# Flatbed delivery robot with screen

**Who and why**
- Hospitals and transport operators buy by public tender for their stores and workshops. Staff now push trolleys between them.
- They want a self-driving flatbed carrier that anyone can send off from a touchscreen. One version must suit every site in a tender.
- Volume: 200 a year.

**Load and duty**
- Payload 200 kg, on a four-footed 600 × 800 mm stillage carried lengthwise.
- While loading, up to 100 kg may rest on the rear edge.
- Speed up to 1.5 m/s, ramps of 8° up to 10 m long, steps of 20 mm.
- An 8-hour shift on one charge; recharged within 6 hours.
- One person can roll it away with a flat battery.

**Size**
- Passes a 900 mm door and turns round in a 1,300 mm dead end.
- Load surface no higher than 400 mm; overall height at most 1,400 mm.
- Empty mass at most 85 kg.

**People around it**
- Middle of the screen between 950 and 1,250 mm above the floor; emergency stop within a standing person's reach.
- Watches at least 210° around its front, no higher than 300 mm above the floor.
- Empty, it withstands a 250 N backward push on the screen's support, 940 mm above the floor.

**Must fit**
- Existing charging stations, which it backs onto: two contacts side by side, 60 mm apart, 148 mm above the floor.

**Environment and standards**
- Indoors, 5 to 40 °C, dusty, with wet floors at times.
- ISO 3691-4 for driverless trucks, ISO 13850 for the emergency stop.

**Maker**
- A builder of small industrial vehicles with its own machining, fabrication, finishing and assembly. Its suppliers cover castings, forgings, extrusions, gears, springs, plastics, rubber and electronics.

## Design

## What 275 kg asks of the wheels

I aim for 65 kg empty but size the drive for 75 kg, so 275 kg loaded. With a rolling coefficient of 0.02:

- Level: 54 N.
- 8° ramp: 275 × 9.81 × sin 8° = 375 N to hold, 429 N to climb.
- Restarting on the ramp at 0.5 m/s²: 566 N.

On two 170 mm tyres that is 2.3, 16.0 (held by the brake), 18.2 and 24.1 N m per wheel. 1.5 m/s is 169 rpm.

## Turning in a dead end and still gripping the ramp

| Choice | Taken | Rejected | Why it loses |
|---|---|---|---|
| Wheel layout | Two driven wheels at mid-length, four castors | Driven wheels 350 mm forward, two castors | The far corner sweeps 892 mm, a 1.78 m circle; mid-length gives 577 mm, or 1.15 m |
| Tyre load | Shared with the castors by linked arms | A fixed spring on each driven wheel | Set for 1,390 N it lifts the empty 800 N robot off its castors; set for 340 N, the ramp needs a friction of 1.26 |
| Drive | Direct hub motor | 20:1 geared motor | It needs only 0.9 N m, but pushing by hand spins gears and motor at 20 times wheel speed |
| Deck plate | 3 mm aluminium, 6.0 kg | 3 mm steel, 17.4 kg | The extra 11.4 kg takes the robot past 85 kg |

On each side a rocker trails from a pin 215 mm ahead of the axle and carries the driven wheel. Two like arms hinged on it carry the castors. Loaded, the body rests mainly on three polyurethane buffers a side: over the front arm, the rocker and the rear castor. I estimate 340 N on the two tyres together when empty and 1,390 N when full, still to be tested. Climbing then needs a friction of at least 429 / 1,390 = 0.31.

The rocker swings 6° each way, 22 mm at the tyre. A coil-over strut damps each arm and keeps its castor down when the buffer lifts off. Its spring gives 4.9 N/mm and 88 N at rest.

## A motor that is also the wheel bearing

The motor is rated at 12 N m and peaks at 28. The ramp's 18.2 N m is therefore short-time duty, watched by a thermistor. At 0.95 N m per ampere it draws 19 A; the driver gives 20 A, and 30 A peak.

The tyre's middle lies 88 mm outside the rocker, between bearings at 49 and 123 mm. Half of 1,390 N there bends the hollow axle with 61 N m, about 100 MPa at its flats. Its seal also needs a hardened track, so it is 42CrMo4. A split clamp grips the flats. The motor leads leave through the 12 mm bore.

A 24 N m spring-applied brake sits inboard, 22 mm above the floor. One lever on the rear panel lifts both brakes without power.

Descending a 10 m ramp returns (375 − 53) N × 10 m = 3.2 kJ. The brake chopper takes 6 kJ if a full battery refuses it.

## A 345 mm deck with everything under it

Mat, plate and tubes take 50 mm. Between them and the floor plate 163 mm remain for the battery, 150 mm high, and the electronics.

- One stillage foot is 490 N. At the tip of a 163 mm outrigger it gives 80 N m and 38 MPa at the weld.
- 100 kg on the rear edge bends each main beam with 490 N × 230 mm = 113 N m. That is 50 MPa at the post hole.

Welded 6061 yields near 110 MPa. The last rib lies under the loading edge.

## Seeing low, being read high

A lidar on the mast would miss low obstacles. I put it in a slot under the deck, where its head stands 246 to 286 mm above the floor and sees 241° past the wall round the battery. Two low depth sensors look ahead and one looks back at the dock. A depth camera under the screen looks down.

The mast stands at the front, clear of the stillage. The 10.1 inch screen leans back 15°, with its middle at 1,094 mm, and the stop button is on top of the head. A 250 N push puts 138 N m on the mast at its lower cover screws. The 160 × 59 mm lipped channel carries it at 24 MPa.

## What each family is made of

| Pieces | Material | Process | What it asks of the shape |
|---|---|---|---|
| Floor plate, lugs, castor arms | S355 | Laser-cut, welded | Flat profiles |
| Rails, members, posts, ballast | S235 tube and bar | Sawn, welded | Square ends |
| Mast | DC01, 1.5 mm | Laser-cut, folded | An open back, closed by a cover |
| Deck plate, guard, tubes, edge strips | 6061-T6 | Laser-cut, sawn, rolled, welded | Wide corner radii |
| Waist, ledge, sensor panels | 5052-H32 | Laser-cut, some folded or rolled | 2 mm folds at 2 mm inside radius |
| Skirt, deck rim | ABS | Vacuum-formed | 5° and 3° draft, a sloping step |
| Neck, head back, bezel | ABS | Injection-moulded | Draft, 2.7 to 3 mm walls |
| Rockers, forks, hub shells and covers | 6061-T6 | Milled or turned | Bearing seats bored in one chucking with the fit between shell and cover |
| Axles, pins | 42CrMo4 | Turned, milled | Ground seats on the axle |
| Arm guides, charging block | Acetal | Milled | Plain blocks |

At 200 a year, forming suits the two large covers. The head shells need bosses and lips inside, which a formed sheet can't give, so they get moulds.

Bought: motor kits, brakes, tyres, castors, dampers, buffers, battery, computers, sensors and switches.

## Power, stop and wiring

The 25.6 V, 40 Ah battery feeds a 60 A fuse, an isolator and two contactors in series. The ramp at full speed takes about (644 + 180) W / 25.6 V = 32 A. The stop button's two contacts run to a safety relay, which drops the contactors and lets the brakes close.

Each drive's leads end in one plug under the floor plate. The brake's lead crosses the swinging rocker in a grommet, as a chafed lead can short. The head's cables have slack under the deck, and couplers inside the wall round the battery and behind the mast's cover. Over the front of that wall a 46 mm gap would let a finger reach the computer, so a guard welded under the deck closes it, and the cables pass it in a grommet.

## Building it and getting back in

Frame, deck, waist and mast are welded apart. The suspension modules bolt on from below, then the skirt. Electronics, battery, lidar and waist go in from above, and the deck closes them with six screws. The mast and head come last.

For service the same six screws free the deck, which is set back on its slack harness to bare battery, fuses and boards. A drive module comes out downward.

## Check against the brief

| Target | Verdict |
|---|---|
| 200 kg payload | To be tested. The deck holds; the floor plate, taken alone, would yield near 2,060 N against 1,962 N at 3 mm, I estimate. So it is 4 mm thick: 2,060 × (4/3)² = 3,660 N |
| 600 × 800 mm stillage | Met: 768 × 908 mm behind the mast's foot |
| 100 kg on the rear edge | To be tested: tipping moment 132 N m against about 290 N m, if the empty mass without its ballast is centred |
| 1.5 m/s | Met: it takes 169 rpm, and the motor's rated 250 W at 12 N m is 199 rpm |
| 8° ramp, 10 m | Torque met; motor heat and grip to be tested. The load's centre must lie within 100 mm of the middle of the load area. The brief sets no such limit, so the buyers must be asked whether their loads keep to it |
| 20 mm step | To be tested. It needs a run of about 0.4 m/s; from rest I count on 10 mm |
| 8-hour shift | To be tested: 1,024 Wh / 89 W = 11.5 h when new, with 40% driving; a cold or aged battery gives less. At 80% capacity it lasts 9.2 h, where 30 Ah would last 6.9 h |
| 6-hour recharge | Missed until the stations are known to give 8 A, which must be checked. The power board takes 8 A. The screen and its computer stay on at the dock, so that anyone can send the robot off, and use about 12 W / 25.6 V = 0.5 A of it: 40 Ah / 7.5 A = 5.3 h; at 6 A it would be 7.3 h. The control board lets the other computer and the sensors sleep, as their 28 W or so would use up another 1.1 A |
| Rolling by hand | Met on the level: about 16 N empty and 55 N loaded, brakes lifted. Open on the ramp: there the loaded robot's weight pulls with 282 × 9.81 × sin 8° = 385 N, and the release lever latches. A release that brakes again when let go has to be worked out |
| 900 mm door, 1,300 mm dead end | Met: 776 mm wide, 1,154 mm circle |
| One version for every site | Not shown: only one is drawn, but each site's charging current and ramp grip are still unknown and must be found out |
| Deck 400 mm, height 1,400 mm | Met: 345 and 1,238 mm |
| 85 kg | To be weighed: estimate 82 kg, above my own aim of 65. Loaded that is 282 kg, 3% more than the 275 of the drive's sums: 18.7 N m on the ramp and 24.7 to restart there, within the peak of 28 |
| Screen and stop | Met: 1,094 mm; button top at 1,238 mm |
| 210° view | Met by the lidar: 241°. To be shown again for the lower scanner that must replace it |
| 250 N push | Mast section met; its foot joint to be tested. Tipping would be close with 74 kg, centred: 235 N m against about 258. So two steel bars in the nose, 3 kg together, add 3 × 9.81 × 0.8 = 24 N m. The thicker floor plate and larger battery add some 9, which makes about 290 |
| Charging station | Met empty: pads 60 mm apart, 148 mm up, standing out 5 mm past the deck's rim and 2 mm past their own block. To be tested loaded, as the buffers let the pads sink |
| Dust, wet floors, heat | To be tested |
| ISO 13850 | To be assessed |
| ISO 3691-4 | Missed for detecting people: the lidar acts through the computer, not the safety relay. A safety scanner of performance level d, wired to that relay and scanning at most 200 mm above the floor to catch a person lying there, must replace it. At that height the waist is in its way, so the waist's nose must be cut back until the scanner sees 210°; guarding while it backs has to be worked out. The model below has neither that scanner nor the cut-back nose, and its release waits for them and for the guarding |

Other weak spots: 80 kg on the very side edge brings the robot near tipping: signs on both sides forbid sitting and loading there, and a test must show that it stays upright. Feet high enough to clear a 20 mm step would touch too late. A slanting blow of about 1.1 kN on a castor would yield its arm locally. Before release I must work out the blow from a 20 mm step taken askew, and thicken the arm's 4 mm cheeks if it comes near that.

design.py (build123d, millimetres) builds the pieces and their assembly, and ends with product, the parts list, where each made piece names the folder of its shop programs. Part 1 of 4:

FILE: design.py
import math

from build123d import *


SIDES = (-1, 1)
PITCH = {3: 0.5, 4: 0.7, 5: 0.8, 6: 1, 8: 1.25, 10: 1.5, 25: 1.5}
CLEAR = {3: 3.4, 4: 4.5, 5: 5.5, 6: 6.6, 8: 9}
CLINCH = {3: (4.2, 6.3, 1.5), 4: (5.4, 7.9, 2)}  # self-clinching nuts: shank, body, height
LARGE_WASHER, SMALL_WASHER, SUNK_HEAD = (18, 6.4, 1.6), (9, 4.3, 0.8), 6.72  # ISO 7093 M6, ISO 7089 M4, ISO 10642 M3
SHEET, BEND_R = 2, 2  # aluminium covers and brackets
LEAD_IN, VENT = 0.5, 5  # chamfers, and the vents of welded tubes

# Deck
DECK_W, DECK_L, DECK_R = 776, 1000, 140
DECK_Z, DECK_T, DECK_INSET, MAT_T = 340, 3, 5, 2
RIM_TOP, RIM_STEP_Z, RIM_STEP, RIM_DRAFT = 345, 332, 9, 3
RIM_SLOPE, RIM_R = 50, 10  # the step slopes and is rounded for vacuum forming
FORMED_T = 2.5  # wall of the formed covers
RIM_OPENING = 48  # inset of the rim's inner flange
EDGE_INSET, EDGE_T, EDGE_H = 20, 3, 20  # a strip on edge frames the sides and corners
EDGE_X, EDGE_Y, EDGE_R = DECK_W / 2 - EDGE_INSET, DECK_L / 2 - EDGE_INSET, DECK_R - EDGE_INSET
BEAM_W, BEAM_H, BEAM_L, RIB_W, TUBE_WALL, TUBE_R = 30, 45, 2 * EDGE_Y, 20, 2, 0.5
RIB_YS, OUTRIGGER_YS, CORNER_RIB_Y = range(-190, 471, 110), (-270, -90, 90, 270), 440  # the last rib lies under the loading edge
BEARER_W, BEARER_WALL, BEARER_Y = 80, 3, -440  # carries the mast
BOSS_D, BOSS_T, BOSS_H, BOSS_HOLE, PLUG_D = 25, 4, 10, 15, 18
RIM_SCREW_X, RIM_SCREW_Y, RIM_PILOT, RIVET_HOLE, RIVET_HEAD, RIVET_L = 356, 466, 3.3, 11, 14, 16

# Skirt, ledge and waist
BODY_INSET, SKIRT_TOP, SKIRT_DRAFT, SKIRT_R = 21, 170.5, 5, 9
SKIRT_OPENING, CASTOR_ROOM, HUB_ROOM = 61, 84, (696, 200, 12)  # the opening widens round each castor and both hubs
LEDGE_Z, LEDGE_T, LEDGE_GAP = 171, 3, 2
SKIRT_HOLE, SKIRT_WASHER = 7, (15, 5.3, 1.2)  # ISO 7093 M5; the ABS has room to grow when warm
LEDGE_BOLTS = [(s * 214, -455) for s in SIDES]
WAIST_Z, LID_Z = LEDGE_Z + 0.5, 226
WAIST_X, WAIST_REAR, WAIST_H = DECK_W / 2 - BODY_INSET, DECK_L / 2 - BODY_INSET, LID_Z - WAIST_Z
NOSE_X, NOSE_Y, CHEEK_L, CHEEK_ANGLE = 98, -420, 184, 31
SHOULDER_X = NOSE_X + CHEEK_L * math.cos(math.radians(CHEEK_ANGLE))
SHOULDER_Y = NOSE_Y + CHEEK_L * math.sin(math.radians(CHEEK_ANGLE))
WAIST_SEAM_Y, REAR_PANEL_W = -300, 440
CORE_Y, CORE_HALF, CORE_R, CORE_H = 70, 330, 20, 66  # wall round the posts and the battery; it leaves the lidar 241 degrees
LIGHT_Y, LIGHT_L, LIGHT_H, DIFFUSER_T = 155, 400, 18, 3
LIGHT_SLOTS = [(45, 290), (-125, 34), (-168, 34)]  # place along the strip, length
SIGN, SIGN_Y = (120, 40, 0.5), -170
PANEL_W, PANEL_TOP, PANEL_FOOT, PANEL_SHELF = 106, 221, 22, 24
PANEL_SCREWS = [(s * 61, -12) for s in SIDES]
SENSOR_Z, SENSOR_W, SENSOR_H, SENSOR_D = 200, 90, 28, 20
SENSOR_EYES = [(-30, 13, 13), (-13, 6, 15), (0, 8, 13), (13, 7, 11), (30, 13, 13)]  # from the nose outward: place, width, height
SENSOR_SCREWS = [(s * 22, 15) for s in SIDES]
REAR_SENSOR_Z = SENSOR_Z + LID_Z + SHEET - PANEL_TOP  # it hangs from the lid, and sees the dock and what stands before it
CONTACT_X, CONTACT_Z, CONTACT_D, CONTACT_T, CONTACT_L = 30, 148, 30, 4, 37
CHARGE_BLOCK, CONTACT_SINK, BLOCK_SINK = (150, 38, 22), 2, 10
CONTACTS_AT, BLOCK_SCREWS = [(s * CONTACT_X, 0) for s in SIDES], [(s * 61, 0) for s in SIDES]
DOCK_Y, DOCK_STANDOFF, DOCK_HOLE = 461, 20, 22  # the block stands on the frame, through holes in the skirt
REAR_FITTINGS = {"isolator": (100, 22), "power": (150, 16), "start": (185, 16), "socket": (-165, 20), "release": (-105, 22)}  # x, thread
RELEASE_BODY, RELEASE_LEVER, RELEASE_TURN, RELEASE_OUTLETS = (40, 36, 24), (56, 14, 9), 90, [(s * 12, 0) for s in SIDES]

# Frame
FLOOR_Z, FLOOR_T, FLOOR_W, FLOOR_END = 128, 4, 480, 466
FLOOR_TOP = FLOOR_Z + FLOOR_T
FLOOR_NOSE, FLOOR_TAIL, CASTOR_BAY = (534, 215), (206, 382), (110, 158, -362)  # width, length (for the tail, the y of its end) and, of the front castors' windows, y
RAIL_X, RAIL, RAIL_WALL, RAIL_R, RAIL_ENDS = 190, 30, 1.5, 2.5, (-245, 281)
CROSS_Y, FRONT_Y, FRONT_L, NOSE_RAIL_L, POST_YS = 110, RAIL_ENDS[0] - RAIL / 2, 440, 150, (-225, 20, 260)
POSTS = [(s * RAIL_X, y) for s in SIDES for y in POST_YS]
POST_D, POST_WALL, POST_CAP_T, POST_CAP_H = 25, 1.5, 4, 14
BEAM_Z = DECK_Z - BEAM_H
POST_TOP = BEAM_Z - BOSS_T
POST_L = POST_TOP - POST_CAP_T - FLOOR_TOP - RAIL
EAR_W, EAR_Y, WHEEL_BAY = 40, 235, (-178, 195)
SPLASH_WALL, SPLASH_Y = (360, 78, 1), 20  # between each tyre and the electronics, up to the lid
FLOOR_WINDOWS = [(0, -54, 330, 236), (0, -65, 186, 306), (0, 235, 240, 114), (0, 412, 130, 48)] + [(s * 89, -383, 52, 104) for s in SIDES]  # x, y, width, length
SKIRT_SCREWS = [(s * 340, t * EAR_Y) for s in SIDES for t in SIDES] + [(0, s * 448) for s in SIDES]
LID_SCREWS = [(s * 310, t * EAR_Y) for s in SIDES for t in SIDES]
SKIRT_STANDOFF, TRAY_STANDOFF, LIDAR_STANDOFF = 40, 15, 80
SKIRT_Z = FLOOR_Z - SKIRT_STANDOFF - SKIRT_WASHER[2] - FORMED_T
DRIVE_SOCKETS, DRIVE_SOCKET_D, DRIVE_SOCKET_H = [(s * 90, 142) for s in SIDES], 25, 16
DRIVE_PLUG_D, DRIVE_PLUG_DROP, DRIVE_PLUG_L, COUPLING = 27, 32, 26, (23, -3, -13)  # M23 coupling: thread, from, to
GROMMET_D = 32
BALLAST, BALLAST_AT = (109, 50, 35), [(s * 71.5, -441) for s in SIDES]  # 3 kg together, against a push on the mast
WELD_NUT = {5: (10, 4, 7), 6: (11, 5, 8), 8: (14, 6.5, 10.5)}  # DIN 929: flats, height, hole
STUD_L, STANDOFF_FLATS = 9, {5: 10, 6: 13}

# Castors
FRONT_CASTOR_Y, CASTOR_D, CASTOR_W = -380, 100, 38
REAR_CASTOR_Y, CASTOR_TRAIL, CASTOR_FORK, CASTOR_RACE, CASTOR_CROWN = 385, 30, 44, 64, 13
CASTOR_H, CASTOR_PLATE, CASTOR_HOLES = 125, (100, 85, 3), (80, 60)  # standard height and top plate
CASTORS = [(s * RAIL_X, y) for y in (FRONT_CASTOR_Y, REAR_CASTOR_Y) for s in SIDES]

# Suspension. On each side a rocker trails from the frame and carries the drive wheel; two like arms, hinged on it, carry the castors.
# The body floats on three cellular buffers a side, over the front arm, the rocker and the rear castor, which put half its weight on the tyres.
# A soft strut over each arm damps it, and keeps the castor down when its buffer lifts off. Places are y and z.
TYRE_D, TYRE_W = 170, 62
AXLE_Z = TYRE_D / 2
PIVOT, ARM_W, ARM_HALF, ARM_FILLET = (-215, 100), 36, 16, 9
ARM_SWING = 6  # 22 at the tyre each way; the foot of an 8 degree ramp takes 14 laden and all of it empty
ARM_NOSE, ARM_CROWN, ARM_BACK, ARM_BELLY = (-238, -223), (-24, 26), [(-184, 112), (-60, 98)], [(-190, 84), (-125, 78)]  # nose and crown: the two stop faces
BUFFER_D, BUFFER_H, BUFFER_STUD, BUFFER_SET, STOP_PLATE = 32, 40, 10, 0.4, (38.5, 6)  # set: what the empty body squeezes them by
BUFFER_YS, BUFFER_Z = (-265, 60, 403), FLOOR_Z + BUFFER_SET - BUFFER_H
FORK_TOP = FLOOR_Z - PIVOT[1]
FORK_W, FORK_L, FORK_T, FORK_GAP, FORK_SPAN, LUG_L, LUG_DROP = 84, 60, 10, 38.5, 62, 26, 13
FORK_BOLTS = [(s * 32, t * 21) for s in SIDES for t in SIDES]
PIN_D, PIN_HEAD, PIN_FLATS, PIN_RELIEF, PIN_THREAD, PIN_THREAD_L, BUSH_D, BUSH_L = 12, (18, 4), 14, (6.2, 2), 8, 14, 14, 12
PIN_PLAY = 0.2  # the nut seats on the pin's shoulder, and can't pinch the lugs
CAP_L, CAP_T, CLAMP_GAP = 48, 14, 0.5
CAP_SCREWS = [(s * 9, t * 16) for s in SIDES for t in SIDES]
# Castor arm and strut, as they stand at the front
HINGE, STRUT_EYE, CHEEK_T, EYE_R, EYE_W = (-85, 72), (-305, 98), 4, 13, 10
CHEEK_SPAN = FORK_GAP + 2 * CHEEK_T
CHEEK_BACK, CHEEK_BELLY = [(-198, 68), (-232, 68), (-246, 94), (-280, 94)], [(-286, 66), (-262, 42), (-170, 42)]  # it dips under the rocker's fork
CHEEK_THROAT, CHEEK_FINGER = 106, (48, 4, 10)  # the finger lies on the castor's seat: length, height at tip and root
CASTOR_SEAT_T, SEAT_NOTCHES = 8, [(0, 42, 26, 64)] + [(s * 50, 0, 44, 34) for s in SIDES]  # x, y, width, length
CASTOR_SEAT_TOP = CASTOR_H + CASTOR_SEAT_T
SPACERS, SPACER_D, SPACER_WALL = [(-192, 55), (-132, 62)], 16, 2
GUIDE, GUIDE_FLANGE, GUIDE_Y, GUIDE_BOLTS = (FORK_GAP - 0.7, 20, 88), (84, 12), 228, [(s * 33, 0) for s in SIDES]
STRUT_L, STRUT_SEAT, STRUT_TUBE, STRUT_ROD, STRUT_THREAD = 110, (28, 12.5, 16), (20, 53), 8, 9  # seat: diameter, and its two faces from the eye
STRUT_DROOP, STRUT_BUMP, PISTON, GLAND_L = 15, 19, (16, 6), 12  # the strokes from the empty robot's height
STRUT_TOP = (STRUT_EYE[0], STRUT_EYE[1] + STRUT_L)
# 4.9 N/mm: 88 N as drawn, and still 15 N at full droop
SPRING_D, SPRING_WIRE, SPRING_COILS, SPRING_FREE, SPRING_L = 28, 2.8, 8, 96, STRUT_L - 2 * STRUT_SEAT[2]
TO_REAR = Pos(0, FRONT_CASTOR_Y + REAR_CASTOR_Y) * Rot(0, 0, 180)
REAR_HINGE, REAR_EYE, REAR_TOP = [(TO_REAR.position.Y - y, z) for y, z in (HINGE, STRUT_EYE, STRUT_TOP)]
LUG_T, LUG_TOE, LUG_LAP = 3, 9, 66  # lap: of the rear lugs on the rail
LUG_SPAN, ROOF_Z = RAIL + 2 * LUG_T, CASTOR_SEAT_TOP + BUFFER_H - BUFFER_SET

# Hub motor, measured outward from the arm's outer face
AXLE_D, AXLE_FLATS, AXLE_BORE, AXLE_END, AXLE_MID_D, COLLAR_D, COLLAR = 20, 17, 12, -38, 25, 30, (57, 73)
AXLE_BORE_END, AXLE_SLOT, FLAT_RAMP = 70, AXLE_D + 0.1, 30  # the flats run out at this angle, which the seal's lip rides up
LEAD_D, LEADS, SIGNAL_D, SIGNAL_LEAD = 3.2, [(-1, -3.5), (-3.6, 0), (-1, 3.5)], 4.5, (2.8, 0)  # in the axle: three phases of 2.5 mm2 in PTFE, and nine screened cores
CLIP_GROOVE = (23.9, 1.3)  # DIN 471
BEARING_D, BEARING_W, BEARING_AT = 42, 12, (43, 117)  # 6004
AXLE_SEAT, CARRIER_SEAT = AXLE_D - 0.01, AXLE_MID_D + 0.04  # ground: g6 under the standing inner rings, which slide on, and r5 under the carrier
END_FLOAT = 0.2  # of the axle between the inner rings
BEARING_SEAT = BEARING_D - 0.02  # N7, as the outer rings turn
SEAL_D, SEAL_W, SEAL_AT = 35, 7, 35
KEY_W, KEY_H, KEY_L, KEY_AT, KEY_DEPTH, KEYWAY_TOP = 8, 7, 14, 82, 4, 15.8  # DIN 6885
SHELL_D, SHELL_RIM, SHELL_BORE, SHELL_AT, SHELL_END, HUB_END, TYRE_AT = 150, 156, 140, 43, 122, 135, 57
HUB_RECESS, HUB_DISH = (30, 2), (102, 68, 1.5)  # in the middle of the outer face, and round its boss
COVER_T, COVER_SPIGOT, COVER_PCD, COVER_SCREWS, COVER_THREAD, COVER_BORE = 4, 5, 148, 6, 10, 22
COVER_DISH = (130, 66, 4)  # hollows the spigot
SHELL_RELIEF = (36, 1.5)  # clears the outer bearing's inner ring
JACK_HOLES = [(0, s * COVER_PCD / 2) for s in SIDES]  # M4: two screws push the shell off against the magnets
DRIVE_D, DRIVE_SQUARE, DRIVE_AT = 38, 32, (21, 32)  # the cover's hub, which turns the brake disc
O_RING, O_GROOVE_D, O_GROOVE_W, O_RING_AT = (137.6, 1.5), 137.6, 2, 45.5
STATOR_D, STATOR_BORE, STACK, STATOR_TEETH, MAGNETS, AIR_GAP = 126, 82, (60, 110), 27, 30, 0.5
COIL, COIL_R, COIL_END = (15, 10), 52.8, 5
CARRIER_AT, CARRIER_FLANGE, CARRIER_CUP, CARRIER_HOLLOW, CLIP_AT = 56, 88, 56, 73, 90
CARRIER_WINDOWS, CARRIER_WINDOW_D = [(22 * math.cos(math.radians(a)), 22 * math.sin(math.radians(a))) for a in range(30, 360, 60)], 10
RING_D, RING_BORE, READER_T, READER_THREAD = 58, 50, 7, 7
READER_SCREWS = [(32.5, s * 9) for s in SIDES]
BRAKE_D, BRAKE_L, BRAKE_DISC = 126, 30, (22, 27)  # 22 above the floor
BRAKE_SCREW_Y, BRAKE_LEAD = 26, (-42, 0)
LEVER_AT, LEVER_RING, LEVER_R, LEVER_ANCHOR, LEVER_TURN = (12, 16), 110, 78, 32, 8  # hand release: a ring on ball ramps, which a Bowden cable turns either way

# Battery and electronics
BATTERY, BATTERY_Y, BATTERY_PLAY = (280, 150, 150), 235, 0.8
BATTERY_PAD_T, BATTERY_GAP = 4, 2.7  # the strap squeezes the foam by a third
BATTERY_Z = FLOOR_TOP + SHEET + BATTERY_GAP
BATTERY_POSTS, BATTERY_POST_Z = {"plus": (-70, 1), "minus": (-45, -1), "data": (-120, -1)}, 100  # x, side; the leads leave level, 55 under the deck's ribs
STRAP_W, STRAP_SPAN = 50, 204
STRAP_SCREWS = [(s * 14, t * 90) for s in SIDES for t in SIDES]
TRAY_W, TRAY_L, TRAY_Y = 340, 314, -65
TRAY_TOP = FLOOR_TOP + TRAY_STANDOFF + SHEET
TRAY_SCREWS = [(s * 110, TRAY_Y + t * 143) for s in SIDES for t in SIDES]
COMPUTER, COMPUTER_AT, COMPUTER_FEET = (150, 100, 45), (0, -160), [(s * 82, t * 35) for s in SIDES for t in SIDES]
COMPUTER_PLUGS = {"supply": (55, 35), "control": (-55, 35), "imu": (-20, 35), "speaker": (55, -20), "head": (15, 35), "rear": (55, 8)}
COMPUTER_PORTS, PORT_Z = {"left": -50, "lidar": 0, "right": 50}, 32
DRIVER, DRIVER_AT, DRIVER_FEET = (130, 97, 31), (0, 42), [(s * 72, t * 25) for s in SIDES for t in SIDES]
DRIVER_PLUGS = {"plus": (45, -36), "minus": (15, -36), "can": (-50, -36), "motor-1": (-50, 25), "motor1": (50, 25), "encoder-1": (-25, 25), "encoder1": (25, 25), "chopper": (-18, -36)}
CONTACTOR, CONTACTORS_AT, CONTACTOR_FEET = (36, 44, 42), [(104, 28), (148, 28)], [(0, s * 28) for s in SIDES]
CONTACTOR_PLUGS = {"in": (8, 14), "out": (8, -14), "coil": (-9, -7), "mirror": (-9, 7)}
RELAY, RELAY_AT, RELAY_FEET = (22.5, 99, 82), (-140, -160), [(0, s * 55) for s in SIDES]
RELAY_PLUGS = {"stop": (0, -36), "start": (0, -12), "mirror": (0, 12), "outputs": (0, 36)}
CHOPPER, CHOPPER_AT, CHOPPER_FEET = (70, 60, 40), (-128, 26), [(0, s * 36) for s in SIDES]
IMU, IMU_AT, IMU_FEET = (36, 36, 14), (-28, -50), [(0, s * 24) for s in SIDES]
SPEAKER, SPEAKER_AT, SPEAKER_FEET = (50, 70, 26), (142, -160), [(0, s * 41) for s in SIDES]
FUSE, FUSES_AT, FUSE_FEET = (56, 24, 20), [(s * 52, 365) for s in SIDES], [(s * 35, 0) for s in SIDES]
FUSE_PLUGS = {"in": (-18, 0), "out": (18, 0)}
FOOT_T, SOCKET = 2, (14, 10, 9)  # flanges and keyed sockets of the bought units
BOARD_T, BOARD_R, BOARD_LIFT, BOARD_HOLE, BOARD_EDGE = 1.6, 2, 6, 3.2, 4.5
POWER_BOARD, POWER_AT = (160, 96), (85, -58)
POWER_PLUGS = {"supply": (62, 40), "socket": (48, 40), "dock": (30, 40), "coil1": (12, 40), "coil2": (-2, 40), "brake1": (-18, 40), "brake-1": (-34, 40), "relay": (-54, 40),
               "computer": (58, -39), "lidar": (40, -39), "head": (-22, -39), "button": (-50, -39), "control": (-74, -2), "lights": (73, 0)}
CONTROL_BOARD, CONTROL_AT = (90, 70), (-112, -58)
CONTROL_PLUGS = {"power": (38, 0), "can": (20, 28), "battery": (0, 28), "release": (-20, 28), "computer": (15, -28)}

# Lidar
LIDAR_Y, LIDAR_W, LIDAR_BASE_H, LIDAR_D, LIDAR_H = -376, 82, 24, 58, 64
LIDAR_SEAT, LIDAR_CABLE_HOLE, DOWEL_D = (116, 76, 10), 24, 4
LIDAR_Z = FLOOR_TOP + LIDAR_STANDOFF + LIDAR_SEAT[2]
SEAT_SCREWS = [(s * 49, t * 28) for s in SIDES for t in SIDES]
LIDAR_SCREWS, LIDAR_DOWELS = [(s * 28, t * 28) for s in SIDES for t in SIDES], [(s * 28, 0) for s in SIDES]

# Mast
MAST_W, MAST_D, MAST_Y, MAST_TOP = 160, 60, -463, 960
MAST_T, MAST_LIP, MAST_COVER_T, CABLE_Y, CABLE_HOLE = 1.5, 25, 1, -457, 40
MAST_FOOT, MAST_FOOT_Y = (208, 84, 4), -454
MAST_Z = DECK_Z + DECK_T + MAST_FOOT[2]
MAST_BOLTS = [(s * x, y) for x, y in ((92, -461), (55, -423), (60, -468)) for s in SIDES]
MAST_PLUG, MAST_PLUG_Z = (14, 50), 110
COUPLER_X, COUPLER_ZS = 60, (240, 258, 276)  # the deck's harness ends inside the core wall
NECK_SCREW_X, NECK_SCREW_DROP = 41, 21
COVER_SCREW_X, COVER_SCREW_ZS = 63, (40, 316)

# Head, measured from the middle of the face's lower edge
HEAD_W, HEAD_H, HEAD_D, HEAD_R, HEAD_LEAN, HEAD_AHEAD, HEAD_RISE = 264, 230, 36, 32, 15, 78, 33
HEAD_BACK_R, BEZEL_D, NECK_BACK, NECK_REACH, NECK_R = 7, 6, 75, 160, 80
DRAFT, NECK_DRAFT, NECK_DRAW = 1.5, 1, 55  # the neck's core draws out forward and upward
NECK_WALL, HOOD_WALL, COLLAR_SCREWS = 2.7, 3, [(s * COVER_SCREW_X, 14) for s in SIDES]
NECK_FILLET = 1.5  # inside, where hood and buttress meet the flanks
BRACKET_W, BRACKET_T, BRACKET_LIP, BRACKET_ENDS, BRACKET_TABS, BRACKET_TIP = 152, 2.5, 22, (-36, 24), (62, 118), 11
BRACKET_FRONT = MAST_T + 0.2 - MAST_D / 2
HEAD_WALL, HEAD_LIP, HEAD_HATCH, BEZEL_BOSS = 3, 2, (100, 96, 19), 9
FLANGE_X, FLANGE_YS, STIFFENER, STIFFENER_Y = 63, (70, 110), (20, 2, 164), 138
FLANGE_SCREWS = [(s * FLANGE_X, y) for s in SIDES for y in FLANGE_YS]
STIFFENER_HOLES = [(STIFFENER[0] / 2 + 2, s * (y - STIFFENER_Y)) for s in SIDES for y in FLANGE_YS]
SCREEN_W, SCREEN_H, SCREEN_Y = 218, 146, 105  # glass over a 10.1 inch panel, 217 x 136
SCREEN_FRAME, SCREEN_BACK, GASKET_T = 6, 10, 1.5
SCREEN_SCREWS = [(s * 85, SCREEN_Y + t * 87) for s in SIDES for t in SIDES]
HEAD_SCREWS = [(s * 110, HEAD_H / 2 + t * 97) for s in SIDES for t in SIDES]
SBC, SBC_LIFT, SBC_SCREWS = (100, 72), 6, [(s * 45, t * 31) for s in SIDES for t in SIDES]
SBC_PLUGS = {"supply": (12, -1), "data": (-8, -1), "depth": (30, -1), "display": (-28, -1), "camera": (0, 1), "antenna-1": (-28, 1), "antenna1": (28, 1)}  # x, edge
CAMERA_Y, CAMERA_SLOT, CAMERA_EYES = 200, (48, 13), [(0, 9), (12, 6)]
CAMERA_SCREWS, DEPTH_SCREWS, SMALL_PILOT = [(s * 21, CAMERA_Y) for s in SIDES], [(s * 34, 0) for s in SIDES], 1.7
HOOD_L, HOOD_ANGLE, WINDOW, WINDOW_AT = 52, 30, (84, 26, 1), 31
DEPTH_CAMERA, DEPTH_LENSES, LENS_D = (78, 17, 14), [(-20, 0), (0, 0), (20, 0)], 9
STOP_X, STOP_BACK, STOP_D, STOP_HEAD, STOP_RISE, STOP_TRAVEL = -54, 19, 16, 30, 27, 4
STOP_HOLE = STOP_D + 0.2
ANTENNA, ANTENNA_X, ANTENNA_Y = (14, 50, 1), 105, 130

FACE = Plane((0, -HEAD_AHEAD, HEAD_RISE), (1, 0, 0), (0, -math.cos(math.radians(HEAD_LEAN)), math.sin(math.radians(HEAD_LEAN))))
HOOD = Plane(Pos(0, -MAST_D / 2) * Rot(180 - HOOD_ANGLE, 0, 0) * Pos(0, WINDOW_AT))
HOOD_TIP = HOOD.from_local_coords((0, HOOD_L - WINDOW_AT))
NECK_PULL = Vector(0, -1, 0).rotate(Axis.X, -NECK_DRAW)
STOP_PLACE = Pos(STOP_X, HEAD_H, -BEZEL_D) * Rot(-90 - DRAFT, 0, 0) * Pos(0, STOP_BACK - BEZEL_D)
FLIP = Rot(180, 0, 0)
CUT = Mode.SUBTRACT


# Features that many pieces share

def rod(d, z0, z1, at=((0, 0),), mode=Mode.ADD):
    with Locations(*[(x, y, (z0 + z1) / 2) for x, y in at]):
        Cylinder(d / 2, abs(z1 - z0), mode=mode)


def bore(d, z0, z1, at=((0, 0),)):
    rod(d, z0, z1, at, CUT)


def block(w, l, z0, z1, at=((0, 0),), mode=Mode.ADD):
    with Locations(*[(x, y, (z0 + z1) / 2) for x, y in at]):
        Box(w, l, abs(z1 - z0), mode=mode)


def blind_thread(d, z, depth, at):
    """Tapped holes that run up from z, drilled three pitches deeper than the thread."""
    bore(d, z, z + depth, at)
    bore(d - PITCH[d], z, z + depth + 3 * PITCH[d], at)


def rounded(w, l, r, z=0, at=(0, 0), plane=Plane.XY):
    with BuildSketch(plane.offset(z)) as outline:
        with Locations(at):
            RectangleRounded(w, l, r)
    return outline.sketch


def plan(inset, z=0):
    """The deck's outline, set in all round."""
    return rounded(DECK_W - 2 * inset, DECK_L - 2 * inset, DECK_R - inset, z)


def hexagon(flats, z=0):
    with BuildSketch(Plane.XY.offset(z)) as outline:
        RegularPolygon(flats / 2, 6, major_radius=False)
    return outline.sketch


def half_section(points):
    """The section of a round piece, from (diameter, z) points."""
    with BuildSketch(Plane.XZ) as section:
        Polygon(*[(d / 2, z) for d, z in points], align=None)
    return section.sketch


def folded(points, t, r, plane=Plane.XY):
    """The section of a bent sheet: one face runs through the points, the metal lies to its left, r is the inside radius."""
    near = [Vector(p) for p in points]
    left = [(b - a).normalized().rotate(Axis.Z, 90) for a, b in zip(near, near[1:])]
    far = [p + (a + b) * t / (1 + a.dot(b)) for p, a, b in zip(near, left[:1] + left, left + left[-1:])]
    with BuildSketch(plane) as section:
        Polygon(*near, *far[::-1], align=None)
        for p, q, a, b in zip(near[1:], far[1:], left, left[1:]):
            inner, outer = (q, p) if a.cross(b).Z > 0 else (p, q)
            fillet(section.vertices().sort_by_distance(inner)[0], r)
            fillet(section.vertices().sort_by_distance(outer)[0], r + t)
    return section.sketch


def box_section(w, h, wall, plane, r=TUBE_R):
    with BuildSketch(plane) as section:
        RectangleRounded(w, h, r)
        Rectangle(w - 2 * wall, h - 2 * wall, mode=CUT)
        if r > wall:
            fillet(section.face().inner_wires()[0].vertices(), r - wall)
    return section.sketch


def moved(points, by):
    return [(x + by[0], y + by[1]) for x, y in points]


def circle_of(d, count):
    return [(d / 2 * math.cos(2 * math.pi * k / count), d / 2 * math.sin(2 * math.pi * k / count)) for k in range(count)]


def board_holes(size):
    xs = (-1, 0, 1) if size[0] > 120 else SIDES
    return [(s * (size[0] / 2 - BOARD_EDGE), t * (size[1] / 2 - BOARD_EDGE)) if s else (0, t * size[1] / 4) for s in xs for t in SIDES]


ARM_HOLES = moved([(-BRAKE_SCREW_Y, 0), (BRAKE_SCREW_Y, 0), BRAKE_LEAD], (0, AXLE_Z))
CASTOR_BOLTS = [(s * CASTOR_HOLES[0] / 2, t * CASTOR_HOLES[1] / 2) for s in SIDES for t in SIDES]
MODULE_BOLTS = [p for s in SIDES for p in moved(FORK_BOLTS, (s * RAIL_X, PIVOT[0]))]
GUIDES = [(s * RAIL_X, GUIDE_Y) for s in SIDES]
GUIDE_SCREWS = [p for at in GUIDES for p in moved(GUIDE_BOLTS, at)]
FUSE_SCREWS = [p for at in FUSES_AT for p in moved(FUSE_FEET, at)]
FLOOR_SCREWS = LID_SCREWS + TRAY_SCREWS + moved(SEAT_SCREWS, (0, LIDAR_Y)) + moved(STRAP_SCREWS, (0, BATTERY_Y)) + FUSE_SCREWS
UNIT_SCREWS = (moved(COMPUTER_FEET, COMPUTER_AT) + moved(DRIVER_FEET, DRIVER_AT) + moved(IMU_FEET, IMU_AT) + moved(SPEAKER_FEET, SPEAKER_AT)
               + moved(RELAY_FEET, RELAY_AT) + moved(CHOPPER_FEET, CHOPPER_AT) + [p for at in CONTACTORS_AT for p in moved(CONTACTOR_FEET, at)])
REAR_SENSOR_SCREWS = [(x, WAIST_REAR - y) for x, y in SENSOR_SCREWS]
BOARD_SCREWS = moved(board_holes(POWER_BOARD), POWER_AT) + moved(board_holes(CONTROL_BOARD), CONTROL_AT)


# Frame: one MIG weldment

def make_floor_plate():
    with BuildPart() as plate:
        with BuildSketch() as outline:
            with Locations((0, -FLOOR_END)):
                for w, l in (FLOOR_NOSE, (FLOOR_W, FLOOR_END + RAIL_ENDS[1]), (BATTERY[0] + 20, FLOOR_END + BATTERY_Y + BATTERY[1] / 2 + 10),
                             (FLOOR_TAIL[0], FLOOR_END + FLOOR_TAIL[1]), (CHARGE_BLOCK[0] + 20, 2 * FLOOR_END)):
                    Rectangle(w, l, align=(Align.CENTER, Align.MIN))
            with Locations(*[(0, s * EAR_Y) for s in SIDES]):
                Rectangle(2 * (SKIRT_SCREWS[2][0] + 12), EAR_W)
            with Locations(*[(s * (RAIL_X + RAIL / 2 + 51), sum(WHEEL_BAY) / 2) for s in SIDES]):
                Rectangle(100, WHEEL_BAY[1] - WHEEL_BAY[0], mode=CUT)
            with Locations(*[(s * RAIL_X, CASTOR_BAY[2]) for s in SIDES]):
                Rectangle(*CASTOR_BAY[:2], mode=CUT)
            for x, y, w, l in FLOOR_WINDOWS:
                with Locations((x, y)):
                    Rectangle(w, l, mode=CUT)
            fillet(outline.vertices(), 8)
        extrude(amount=FLOOR_T)
        for d, holes in ((8, MODULE_BOLTS), (6, LEDGE_BOLTS + GUIDE_SCREWS), (5, SKIRT_SCREWS + FLOOR_SCREWS)):
            bore(WELD_NUT[d][2], 0, FLOOR_T, holes)
        bore(DRIVE_SOCKET_D + 0.4, 0, FLOOR_T, DRIVE_SOCKETS)
    return plate.part


def make_rail():
    with BuildPart() as rail:
        extrude(box_section(RAIL, RAIL, RAIL_WALL, Plane.XZ.offset(-RAIL_ENDS[1]), RAIL_R), RAIL_ENDS[1] - RAIL_ENDS[0])
    return rail.part


def make_cross_member():
    with BuildPart() as member:
        extrude(box_section(RAIL, RAIL, RAIL_WALL, Plane.YZ, RAIL_R), RAIL_X - RAIL / 2, both=True)
        bore(VENT, 0, RAIL / 2)
    return member.part


def make_front_member():
    with BuildPart() as member:
        extrude(box_section(RAIL, RAIL, RAIL_WALL, Plane.YZ, RAIL_R), FRONT_L / 2, both=True)
    return member.part


def make_nose_rail():
    with BuildPart() as rail:
        extrude(box_section(RAIL, RAIL, RAIL_WALL, Plane.XZ, RAIL_R), NOSE_RAIL_L)
    return rail.part


def make_strut_lug():
    (y, z), foot, heel = STRUT_TOP, FLOOR_TOP + RAIL, RAIL_ENDS[0]
    with BuildPart() as lug:
        with BuildSketch(Plane.YZ) as outline:
            Polygon((heel - RAIL, foot), (heel, foot), (heel, foot + LUG_TOE), (y + EYE_R, z + EYE_R), (y - EYE_R, z + EYE_R), (y - EYE_R, z - EYE_R), align=None)
            fillet([v for v in outline.vertices() if v.X < heel - RAIL - 1], EYE_R - 1)
            with Locations(STRUT_TOP):
                Circle(PIN_D / 2, mode=CUT)
        extrude(amount=LUG_T / 2, both=True)
    return lug.part


def make_rear_lug():
    """A pair of these carries the rail on over the rear strut to the plate above the castor's buffer."""
    (y, z), end, tip, under = REAR_TOP, RAIL_ENDS[1], BUFFER_YS[2] + STOP_PLATE[0] / 2, ROOF_Z + STOP_PLATE[1]
    with BuildPart() as lug:
        with BuildSketch(Plane.YZ) as outline:
            Polygon((end - LUG_LAP, FLOOR_TOP), (end, FLOOR_TOP), (end, FLOOR_TOP + LUG_TOE), (y + EYE_R, under), (tip, under), (tip, under + LUG_TOE),
                    (y + EYE_R, z + EYE_R), (y - EYE_R, z + EYE_R), (end - LUG_LAP, FLOOR_TOP + RAIL), align=None)
            fillet([v for v in outline.vertices() if abs(v.X - y) < EYE_R + 1], EYE_R)
            with Locations(REAR_TOP):
                Circle(PIN_D / 2, mode=CUT)
        extrude(amount=LUG_T / 2, both=True)
    return lug.part


def make_stop_plate():
    w, t = STOP_PLATE
    with BuildPart() as plate:
        block(w, w, -t, 0)
        bore(8, -t, 0)
    return plate.part


def make_splash_wall():
    with BuildPart() as wall:
        extrude(rounded(*SPLASH_WALL[:2], 5), SPLASH_WALL[2])
    return wall.part


def make_dock_plate():
    with BuildPart() as plate:
        block(CHARGE_BLOCK[0], 2 * (CONTACT_Z - FLOOR_TOP), -FLOOR_T, 0)
        bore(DOCK_HOLE, -FLOOR_T, 0, CONTACTS_AT)
        bore(WELD_NUT[6][2], -FLOOR_T, 0, BLOCK_SCREWS)
    return plate.part


def make_ballast_bar():
    with BuildPart() as bar:
        block(*BALLAST[:2], 0, BALLAST[2])
    return bar.part


def make_post():
    with BuildPart() as post:
        rod(POST_D, 0, POST_L)
        bore(POST_D - 2 * POST_WALL, 0, POST_L)
    return post.part


def make_post_cap():
    with BuildPart() as cap:
        rod(POST_D, -POST_CAP_T, 0)
        rod(POST_D - 2 * POST_WALL - 0.4, -POST_CAP_H, 0)
        chamfer(cap.edges().group_by(Axis.Z)[0] + cap.edges().group_by(Axis.Z)[-1], LEAD_IN)
        bore(8, -POST_CAP_H, 0)
    return cap.part


# Suspension

def lug_outline(s):
    return rounded((FORK_SPAN - FORK_GAP) / 2, LUG_L, 2, -LUG_DROP, (s * (FORK_SPAN + FORK_GAP) / 4, 0))


def make_pivot_fork():
    with BuildPart() as fork:
        extrude(rounded(FORK_W, FORK_L, 8, FORK_TOP), -FORK_T)
        for s in SIDES:
            extrude(lug_outline(s), FORK_TOP + LUG_DROP - FORK_T)
        chamfer(fork.edges().group_by(Axis.Z)[0], LEAD_IN)
        bore(CLEAR[8], FORK_TOP - FORK_T, FORK_TOP, FORK_BOLTS)
        with Locations(Plane.YZ):
            bore(PIN_D, -FORK_SPAN / 2, FORK_SPAN / 2)
    return fork.part


ARM_BORES = [PIVOT, HINGE, REAR_HINGE]


def stop_face(ys, roof, swing):
    """Points of the rocker that lie flat against a roof when it has swung up by this angle."""
    angle = math.radians(swing)
    return [(y, PIVOT[1] + (roof - PIVOT[1]) / math.cos(angle) - (y - PIVOT[0]) * math.tan(angle)) for y in ys]


def arm_outline():
    """Its swing ends with the crown on the floor plate, or the nose on the fork."""
    joint, clamp, low, tail = AXLE_Z + CLAMP_GAP - AXLE_FLATS / 2, CAP_L / 2 + 5, HINGE[1] - ARM_HALF, REAR_HINGE[0] + ARM_HALF
    upper = [*stop_face(ARM_NOSE, FLOOR_Z - FORK_T, -ARM_SWING), *ARM_BACK, *stop_face(ARM_CROWN, FLOOR_Z, ARM_SWING), (BUFFER_YS[1] - BUFFER_D / 2 - 4, BUFFER_Z), (tail, BUFFER_Z)]
    with BuildSketch(Plane.YZ) as outline:
        Polygon((ARM_NOSE[0], PIVOT[1] - ARM_HALF), *ARM_BELLY, (HINGE[0] - EYE_R, low), (HINGE[0] + EYE_R, low), (-clamp, joint), (clamp, joint), (clamp + EYE_R, low), (tail, low),
                *upper[::-1], align=None)
        fillet([v for v in outline.vertices() if v.X > ARM_NOSE[0] + 1], ARM_FILLET)
        fillet(outline.vertices().group_by(Axis.X)[0], 2)
    return outline.sketch


def make_rocker():
    with BuildPart() as arm:
        extrude(arm_outline(), ARM_W / 2, both=True)
        block(ARM_W, AXLE_SLOT, AXLE_Z - AXLE_FLATS / 2, AXLE_Z + AXLE_FLATS / 2, mode=CUT)
        with Locations(Plane.YZ):
            bore(BUSH_D, -ARM_W / 2, ARM_W / 2, ARM_BORES)
        chamfer([e for e in arm.edges().filter_by(GeomType.CIRCLE) if e.is_closed], LEAD_IN)
        with Locations(Plane.YZ):
            bore(CLEAR[6], -ARM_W / 2, ARM_W / 2, ARM_HOLES)
        bore(6, HINGE[1], FLOOR_Z, CAP_SCREWS)
        with Locations(Pos(0, BUFFER_YS[1], BUFFER_Z) * FLIP):
            blind_thread(8, 0, BUFFER_STUD + 3, [(0, 0)])
    return arm.part


def make_axle_cap():
    with BuildPart() as cap:
        extrude(rounded(ARM_W, CAP_L, 3), -CAP_T)
        bore(CLEAR[6], -CAP_T, 0, CAP_SCREWS)
    return cap.part


def shoulder_pin(span):
    shank, end = span + PIN_PLAY, span + PIN_PLAY + PIN_THREAD_L
    d = PIN_D - 0.04  # running fit in the bushes
    with BuildPart() as pin:
        revolve(half_section([(0, -PIN_HEAD[1]), (PIN_HEAD[0], -PIN_HEAD[1]), (PIN_HEAD[0], 0), (d, 0), (d, shank - LEAD_IN), (d - 2 * LEAD_IN, shank), (PIN_RELIEF[0], shank),
                              (PIN_RELIEF[0], shank + PIN_RELIEF[1]), (PIN_THREAD, shank + PIN_RELIEF[1]), (PIN_THREAD, end - LEAD_IN), (PIN_THREAD - 2 * LEAD_IN, end), (0, end)]), Axis.Z)
        block(6, PIN_HEAD[0], -PIN_HEAD[1], 0, [(s * (PIN_FLATS / 2 + 3), 0) for s in SIDES], CUT)  # a spanner holds it against the lock nut
    return pin.part


def make_pivot_pin():
    return shoulder_pin(FORK_SPAN)


def make_hinge_pin():
    return shoulder_pin(CHEEK_SPAN)


def make_strut_pin():
    return shoulder_pin(LUG_SPAN)


def make_arm_cheek():
    """It runs out from its hinge on the rocker, and rises round the swivelling wheel to the castor's seat."""
    (y, z), edge, (finger, tip, root) = HINGE, FRONT_CASTOR_Y + CASTOR_PLATE[1] / 2, CHEEK_FINGER
    with BuildPart() as cheek_plate:
        with BuildSketch(Plane.YZ) as outline:
            Polygon((y + ARM_HALF, z - EYE_R), (y + ARM_HALF, z + ARM_HALF), *CHEEK_BACK, (edge + root, CASTOR_SEAT_TOP + root), (edge - finger, CASTOR_SEAT_TOP + tip),
                    (edge - finger, CASTOR_SEAT_TOP), (edge, CASTOR_SEAT_TOP), (edge, CHEEK_THROAT), *CHEEK_BELLY, align=None)
            fillet([v for v in outline.vertices() if v.X > edge + 1], 12)
            with Locations(HINGE, STRUT_EYE):
                Circle(PIN_D / 2, mode=CUT)
            with Locations(*SPACERS):
                Circle(VENT / 2, mode=CUT)
        extrude(amount=CHEEK_T / 2, both=True)
    return cheek_plate.part


def make_arm_spacer():
    return make_ring(SPACER_D, SPACER_D - 2 * SPACER_WALL, FORK_GAP)


def make_castor_seat():
    with BuildPart() as seat:
        with BuildSketch() as outline:
            Rectangle(*CASTOR_PLATE[:2])
            for x, y, w, l in SEAT_NOTCHES:
                with Locations((x, y)):
                    Rectangle(w, l, mode=CUT)
            fillet(outline.vertices(), 8)
        extrude(amount=CASTOR_SEAT_T)
        bore(8, 0, CASTOR_SEAT_T, CASTOR_BOLTS)
    return seat.part


def guide_outline():
    with BuildSketch(Plane.XZ) as outline:
        for w, h in (GUIDE[::2], GUIDE_FLANGE):
            Rectangle(w, h, align=(Align.CENTER, Align.MAX))
        fillet([v for v in outline.vertices() if abs(v.X) < FORK_GAP / 2], 4.2)
    return outline.sketch


def make_arm_guide():
    """A block between the rear arm's cheeks, which takes its side loads to the frame."""
    with BuildPart() as guide:
        extrude(guide_outline(), GUIDE[1] / 2, both=True)
        bore(CLEAR[6], -GUIDE_FLANGE[1], 0, GUIDE_BOLTS)
    return guide.part


def strut_end(gap):
    """An eye about the origin with its spacing sleeve, and the spring's seat above it. Its spherical bearing, which keeps side loads off the rod, is one with it"""
    d, back, face = STRUT_SEAT
    with BuildPart() as end:
        rod(d, back, face)
        rod(SPRING_D - 2 * SPRING_WIRE - 0.6, face, face + 3)
        rod(16, 0, back)
        with Locations(Plane.YZ):
            rod(2 * EYE_R, -EYE_W / 2, EYE_W / 2)
            rod(16, 0.15 - gap / 2, gap / 2 - 0.15)
            bore(PIN_D + 0.02, -gap, gap)
    return end.part


STRUT_SHOULDER = STRUT_SEAT[2] + 3
STRUT_GLAND = STRUT_L - STRUT_SEAT[2] - STRUT_TUBE[1]
PISTON_AT = STRUT_GLAND + GLAND_L + STRUT_DROOP


def make_strut_eye():
    with BuildPart() as eye:
        add(strut_end(FORK_GAP))
        bore(STRUT_ROD, STRUT_SHOULDER - STRUT_THREAD - 2, STRUT_SHOULDER)
    return eye.part


def make_damper_body():
    with BuildPart() as body:
        add(Pos(0, 0, STRUT_L) * FLIP * strut_end(RAIL))
        rod(STRUT_TUBE[0], STRUT_GLAND, STRUT_L - STRUT_SEAT[2])
        bore(STRUT_ROD + 2.1, STRUT_GLAND, STRUT_GLAND + GLAND_L)
        bore(PISTON[0] + 0.1, STRUT_GLAND + GLAND_L, PISTON_AT + PISTON[1] + STRUT_BUMP)
    return body.part


def make_damper_rod():
    with BuildPart() as piston:
        rod(STRUT_ROD, STRUT_SHOULDER - STRUT_THREAD, STRUT_SHOULDER)
        rod(STRUT_ROD + 2, STRUT_SHOULDER, PISTON_AT)
        rod(PISTON[0], PISTON_AT, PISTON_AT + PISTON[1])
    return piston.part


def make_strut_spring():
    return make_ring(SPRING_D, SPRING_D - 2 * SPRING_WIRE, SPRING_L)


# Hub motor

def axle_slot(floor=0, z=0):
    with BuildSketch(Plane.YZ.offset(floor)) as slot:
        with Locations((0, z)):
            SlotOverall(KEY_L, KEY_W, rotation=90)
    return slot.sketch

def axle_body(stock=0):
    """stock: what the lathe leaves on the diameter of the three ground seats. The inner one runs on under the whole seal, where it is hardened."""
    inner, outer, end = BEARING_AT[0] + BEARING_W, BEARING_AT[1] - END_FLOAT, BEARING_AT[1] + BEARING_W
    seat, hub, free, neck = AXLE_SEAT + stock, CARRIER_SEAT + stock, AXLE_D - 0.06, AXLE_MID_D - 0.06  # relieved where bearing and carrier pass
    rise = (AXLE_D - AXLE_FLATS) / 2
    with BuildPart() as axle:
        revolve(half_section([(0, AXLE_END), (free - 2, AXLE_END), (free, AXLE_END + 2), (free, SEAL_AT - 1), (seat, SEAL_AT), (seat, inner),
                              (AXLE_MID_D, inner), (AXLE_MID_D, COLLAR[0]), (COLLAR_D, COLLAR[0]), (COLLAR_D, COLLAR[1]), (hub, COLLAR[1]), (hub, CLIP_AT), (neck, CLIP_AT + CLIP_GROOVE[1]),
                              (neck, outer - LEAD_IN), (neck - 2 * LEAD_IN, outer), (seat, outer), (seat, end - 1 - stock / 2), (AXLE_SEAT - 2, end), (0, end)]), Axis.Z)
        revolve(half_section([(0, AXLE_END), (AXLE_BORE, AXLE_END), (AXLE_BORE, AXLE_BORE_END - 2.2), (0, AXLE_BORE_END)]), Axis.Z, mode=CUT)
        add(Pos(0, 0, CLIP_AT) * make_ring(COLLAR_D, *CLIP_GROOVE), mode=CUT)
        with BuildSketch(Plane.XZ):
            Polygon((AXLE_FLATS / 2, AXLE_END), (AXLE_D / 2, AXLE_END), (AXLE_D / 2, rise / math.tan(math.radians(FLAT_RAMP))), (AXLE_FLATS / 2, 0), align=None)
            mirror(about=Plane.YZ)
        extrude(amount=AXLE_D, both=True, mode=CUT)
        extrude(axle_slot(AXLE_MID_D / 2 - KEY_DEPTH, KEY_AT), COLLAR_D, mode=CUT)  # keyway
        extrude(axle_slot(0, sum(COLLAR) / 2), COLLAR_D, mode=CUT)  # the way out for the leads, which are potted in it with silicone
    return axle.part


def make_axle():
    return axle_body()


def make_lead_seal():
    with BuildPart() as seal:
        rod(AXLE_BORE + 1, AXLE_END, AXLE_END + 12)  # drawn free; the bore squeezes it onto the leads
        bore(LEAD_D, AXLE_END, 0, LEADS)
        bore(SIGNAL_D, AXLE_END, 0, [SIGNAL_LEAD])
    return seal.part


def make_stator_carrier():
    seat = STATOR_BORE - 0.06  # bonded
    with BuildPart() as carrier:
        revolve(half_section([(CARRIER_CUP, CARRIER_AT), (CARRIER_FLANGE, CARRIER_AT), (CARRIER_FLANGE, STACK[0]), (seat, STACK[0]), (seat, STACK[1] - 1), (seat - 2, STACK[1]),
                              (CARRIER_HOLLOW, STACK[1]), (CARRIER_HOLLOW, CLIP_AT), (AXLE_MID_D, CLIP_AT), (AXLE_MID_D, COLLAR[1] + 1), (AXLE_MID_D + 2, COLLAR[1]), (CARRIER_CUP, COLLAR[1])]), Axis.Z)
        block(KEYWAY_TOP, KEY_W, COLLAR[1], CLIP_AT, [(KEYWAY_TOP / 2, 0)], CUT)
        bore(CARRIER_WINDOW_D, COLLAR[1], CLIP_AT, CARRIER_WINDOWS)
        blind_thread(3, CARRIER_AT, READER_THREAD, READER_SCREWS)
    return carrier.part


def shell_body():
    seat, floor = BEARING_AT[1], BEARING_AT[1] + BEARING_W + SHELL_RELIEF[1]
    with BuildPart() as shell:
        revolve(half_section([(SHELL_BORE + 1, SHELL_AT), (SHELL_RIM - 1, SHELL_AT), (SHELL_RIM, SHELL_AT + LEAD_IN), (SHELL_RIM, TYRE_AT - LEAD_IN), (SHELL_RIM - 1, TYRE_AT),
                              (SHELL_D, TYRE_AT), (SHELL_D, SHELL_END - 1), (SHELL_D - 2, SHELL_END),
                              (64, SHELL_END), (52, HUB_END), (0, HUB_END), (0, floor), (SHELL_RELIEF[0], floor), (SHELL_RELIEF[0], seat + BEARING_W),
                              (BEARING_SEAT, seat + BEARING_W), (BEARING_SEAT, seat + LEAD_IN), (BEARING_D + 1, seat), (SHELL_BORE - 6, seat), (SHELL_BORE - 6, STACK[1]),
                              (SHELL_BORE, STACK[1]), (SHELL_BORE, SHELL_AT + 1)]), Axis.Z)
        bore(HUB_RECESS[0], HUB_END - HUB_RECESS[1], HUB_END)
    return shell.part


def make_hub_shell():
    with BuildPart() as shell:
        add(shell_body())
        add(Pos(0, 0, SHELL_END - HUB_DISH[2]) * make_ring(*HUB_DISH), mode=CUT)
        blind_thread(4, SHELL_AT, COVER_THREAD, circle_of(COVER_PCD, COVER_SCREWS))
    return shell.part


def cover_body():
    back, spigot, end = SHELL_AT - COVER_T, SHELL_BORE - 0.06, BEARING_AT[0] + BEARING_W
    groove = (O_RING_AT - O_GROOVE_W / 2, O_RING_AT + O_GROOVE_W / 2)
    with BuildPart() as cover:
        revolve(half_section([(COVER_BORE, DRIVE_AT[0]), (DRIVE_D - 2, DRIVE_AT[0]), (DRIVE_D, DRIVE_AT[0] + 1), (DRIVE_D, DRIVE_AT[1]), (50, DRIVE_AT[1]), (60, back), (SHELL_RIM - 1, back),
                              (SHELL_RIM, back + LEAD_IN), (SHELL_RIM, SHELL_AT - LEAD_IN), (SHELL_RIM - 1, SHELL_AT),
                              (spigot, SHELL_AT), (spigot, groove[0]), (O_GROOVE_D, groove[0]), (O_GROOVE_D, groove[1]), (spigot, groove[1]),
                              (spigot, SHELL_AT + COVER_SPIGOT - LEAD_IN), (spigot - 1, SHELL_AT + COVER_SPIGOT), (RING_BORE - 0.06, SHELL_AT + COVER_SPIGOT),
                              (RING_BORE - 0.06, end - LEAD_IN), (RING_BORE - 1, end), (BEARING_D + 1, end), (BEARING_SEAT, end - LEAD_IN), (BEARING_SEAT, BEARING_AT[0]),
                              (SEAL_D + 1, BEARING_AT[0]), (SEAL_D, BEARING_AT[0] - 1), (SEAL_D, SEAL_AT), (COVER_BORE, SEAL_AT)]), Axis.Z)
    return cover.part


def make_hub_cover():
    with BuildPart() as cover:
        add(cover_body())
        add(Pos(0, 0, SHELL_AT + COVER_SPIGOT - COVER_DISH[2]) * make_ring(*COVER_DISH), mode=CUT)
        with PolarLocations(DRIVE_SQUARE / 2 + 5, 4):
            block(10, DRIVE_D, *DRIVE_AT, mode=CUT)
        bore(CLEAR[4], SHELL_AT - COVER_T, SHELL_AT, circle_of(COVER_PCD, COVER_SCREWS))
        bore(4, SHELL_AT - COVER_T, SHELL_AT, JACK_HOLES)
    return cover.part


def make_stator():
    with BuildPart() as stator:
        with BuildSketch(Plane.XY.offset(STACK[0])):
            Circle(STATOR_D / 2)
            Circle(STATOR_BORE / 2, mode=CUT)
            with PolarLocations(STATOR_D / 2, STATOR_TEETH, 180 / STATOR_TEETH):
                Rectangle(5, 2, mode=CUT)
        extrude(amount=STACK[1] - STACK[0])
        with PolarLocations(COIL_R, STATOR_TEETH):
            block(*COIL, STACK[0] - COIL_END, STACK[1] + COIL_END)
    return stator.part


def make_magnet_ring():
    with BuildPart() as ring:
        with BuildSketch(Plane.XY.offset(STACK[0])):
            Circle(SHELL_BORE / 2 - 0.03)
            Circle(STATOR_D / 2 + AIR_GAP, mode=CUT)
            with PolarLocations(STATOR_D / 2 + AIR_GAP, MAGNETS):
                Rectangle(6, 1.5, mode=CUT)
        extrude(amount=STACK[1] - STACK[0])
    return ring.part


def make_tyre():
    with BuildPart() as tyre:
        rod(TYRE_D, TYRE_AT, TYRE_AT + TYRE_W)
        fillet(tyre.edges().filter_by(GeomType.CIRCLE), 8)
        bore(SHELL_D + 0.06, TYRE_AT, TYRE_AT + TYRE_W)
        for z in (TYRE_AT + TYRE_W / 3, TYRE_AT + 2 * TYRE_W / 3):
            revolve(half_section([(TYRE_D - 4, z - 1), (TYRE_D + 2, z - 2), (TYRE_D + 2, z + 2), (TYRE_D - 4, z + 1)]), Axis.Z, mode=CUT)
    return tyre.part


def make_encoder_reader():
    with BuildPart() as reader:
        block(10, 26, CARRIER_AT - READER_T, CARRIER_AT, [(RING_D / 2 + AIR_GAP + 5, 0)])
        bore(CLEAR[3], CARRIER_AT - READER_T, CARRIER_AT, READER_SCREWS)
        bore(5.8, CARRIER_AT - READER_T, CARRIER_AT - 4, READER_SCREWS)
        block(5, 6, CARRIER_AT - 1.4, CARRIER_AT, [(CARRIER_CUP / 2, 0)])
        block(4.5, 6, CARRIER_AT - 0.4, CARRIER_AT + 6, [(CARRIER_CUP / 2 - 2.75, 0)])  # socket
    return reader.part


def make_brake_body():
    with BuildPart() as brake:
        rod(BRAKE_D, 0, BRAKE_DISC[0] - 4)  # coil and springs
        chamfer(brake.edges().group_by(Axis.Z)[0], 1)
        rod(BRAKE_D - 4, BRAKE_DISC[0] - 4, BRAKE_DISC[0] - 0.1)  # armature, drawn released
        rod(BRAKE_D, BRAKE_DISC[1] + 0.1, BRAKE_L)  # counter plate
        rod(7, BRAKE_DISC[0] - 4, BRAKE_L, circle_of(BRAKE_D - 12, 3))
        add(Pos(0, 0, BRAKE_DISC[0] - 4) * make_ring(BRAKE_D, BRAKE_D - 3, BRAKE_L - BRAKE_DISC[0] + 4))  # sealing band
        add(Pos(0, 0, LEVER_AT[0] - 0.1) * make_ring(BRAKE_D + 1, LEVER_RING - 0.1, LEVER_AT[1] - LEVER_AT[0] + 0.2), mode=CUT)
        block(34, 6, 2, LEVER_AT[0] - 1, [(LEVER_R - 11, s * LEVER_ANCHOR) for s in SIDES])
        block(12, 6, 2, LEVER_AT[1] + 3, [(LEVER_R, s * LEVER_ANCHOR) for s in SIDES])  # stops for the cable's sheath
        with Locations(Plane.XZ):
            bore(5.2, -LEVER_R, LEVER_R, [(LEVER_R, sum(LEVER_AT) / 2)])
        bore(AXLE_D + 0.1, 0, BRAKE_L)
        bore(DRIVE_D + 4, 10, BRAKE_L)
        bore(6, 0, 12, [(0, s * BRAKE_SCREW_Y) for s in SIDES])
    return brake.part


def make_brake_lever():
    with BuildPart() as lever:
        rod(BRAKE_D, *LEVER_AT)
        block(LEVER_R + 6, 12, *LEVER_AT, [(LEVER_R / 2 + 3, 0)])
        bore(LEVER_RING, *LEVER_AT)
    return lever.part


def make_drive_socket():
    d, flange, end = COUPLING
    with BuildPart() as socket:
        rod(DRIVE_SOCKET_D, 0, DRIVE_SOCKET_H)
        rod(DRIVE_SOCKET_D + 7, flange, 0)
        rod(d, end, flange)
    return socket.part


def make_drive_plug():
    d, flange, end = COUPLING
    with BuildPart() as plug:
        rod(DRIVE_PLUG_D, -DRIVE_PLUG_DROP - 11, flange)
        with Locations(Plane.XZ):
            rod(20, 0, DRIVE_PLUG_L, [(0, -DRIVE_PLUG_DROP)])
        bore(d, end - 1, flange)
    return plug.part


def make_brake_disc():
    with BuildPart() as disc:
        rod(BRAKE_D - 22, *BRAKE_DISC)
        extrude(rounded(DRIVE_SQUARE + 0.1, DRIVE_SQUARE + 0.1, 6), BRAKE_L, mode=CUT)
    return disc.part


def make_shaft_seal():
    with BuildPart() as seal:
        revolve(half_section([(AXLE_D + 3, 0), (SEAL_D, 0), (SEAL_D, SEAL_W), (SEAL_D - 3, SEAL_W), (SEAL_D - 3, 1.5), (AXLE_D + 5, 1.5), (AXLE_D + 4, 6), (AXLE_D - 0.06, 6), (AXLE_D - 0.06, 5)]), Axis.Z)
    return seal.part


def make_o_ring():
    with BuildPart() as ring:
        Torus((O_RING[0] + O_RING[1]) / 2, O_RING[1] / 2)
    return ring.part


# Castors

def make_castor_plate():
    with BuildPart() as plate:
        extrude(rounded(*CASTOR_PLATE[:2], 7.5), -CASTOR_PLATE[2])
        with GridLocations(*CASTOR_HOLES, 2, 2):
            Hole(CLEAR[8] / 2)
        under = -CASTOR_CROWN - 2.7
        revolve(half_section([(0, -3), (46, -3), (59, -7.9), (12, -7.9), (12, under), (18, under), (12, under - 3), (0, under - 3)]), Axis.Z)  # ball race and king pin
    return plate.part
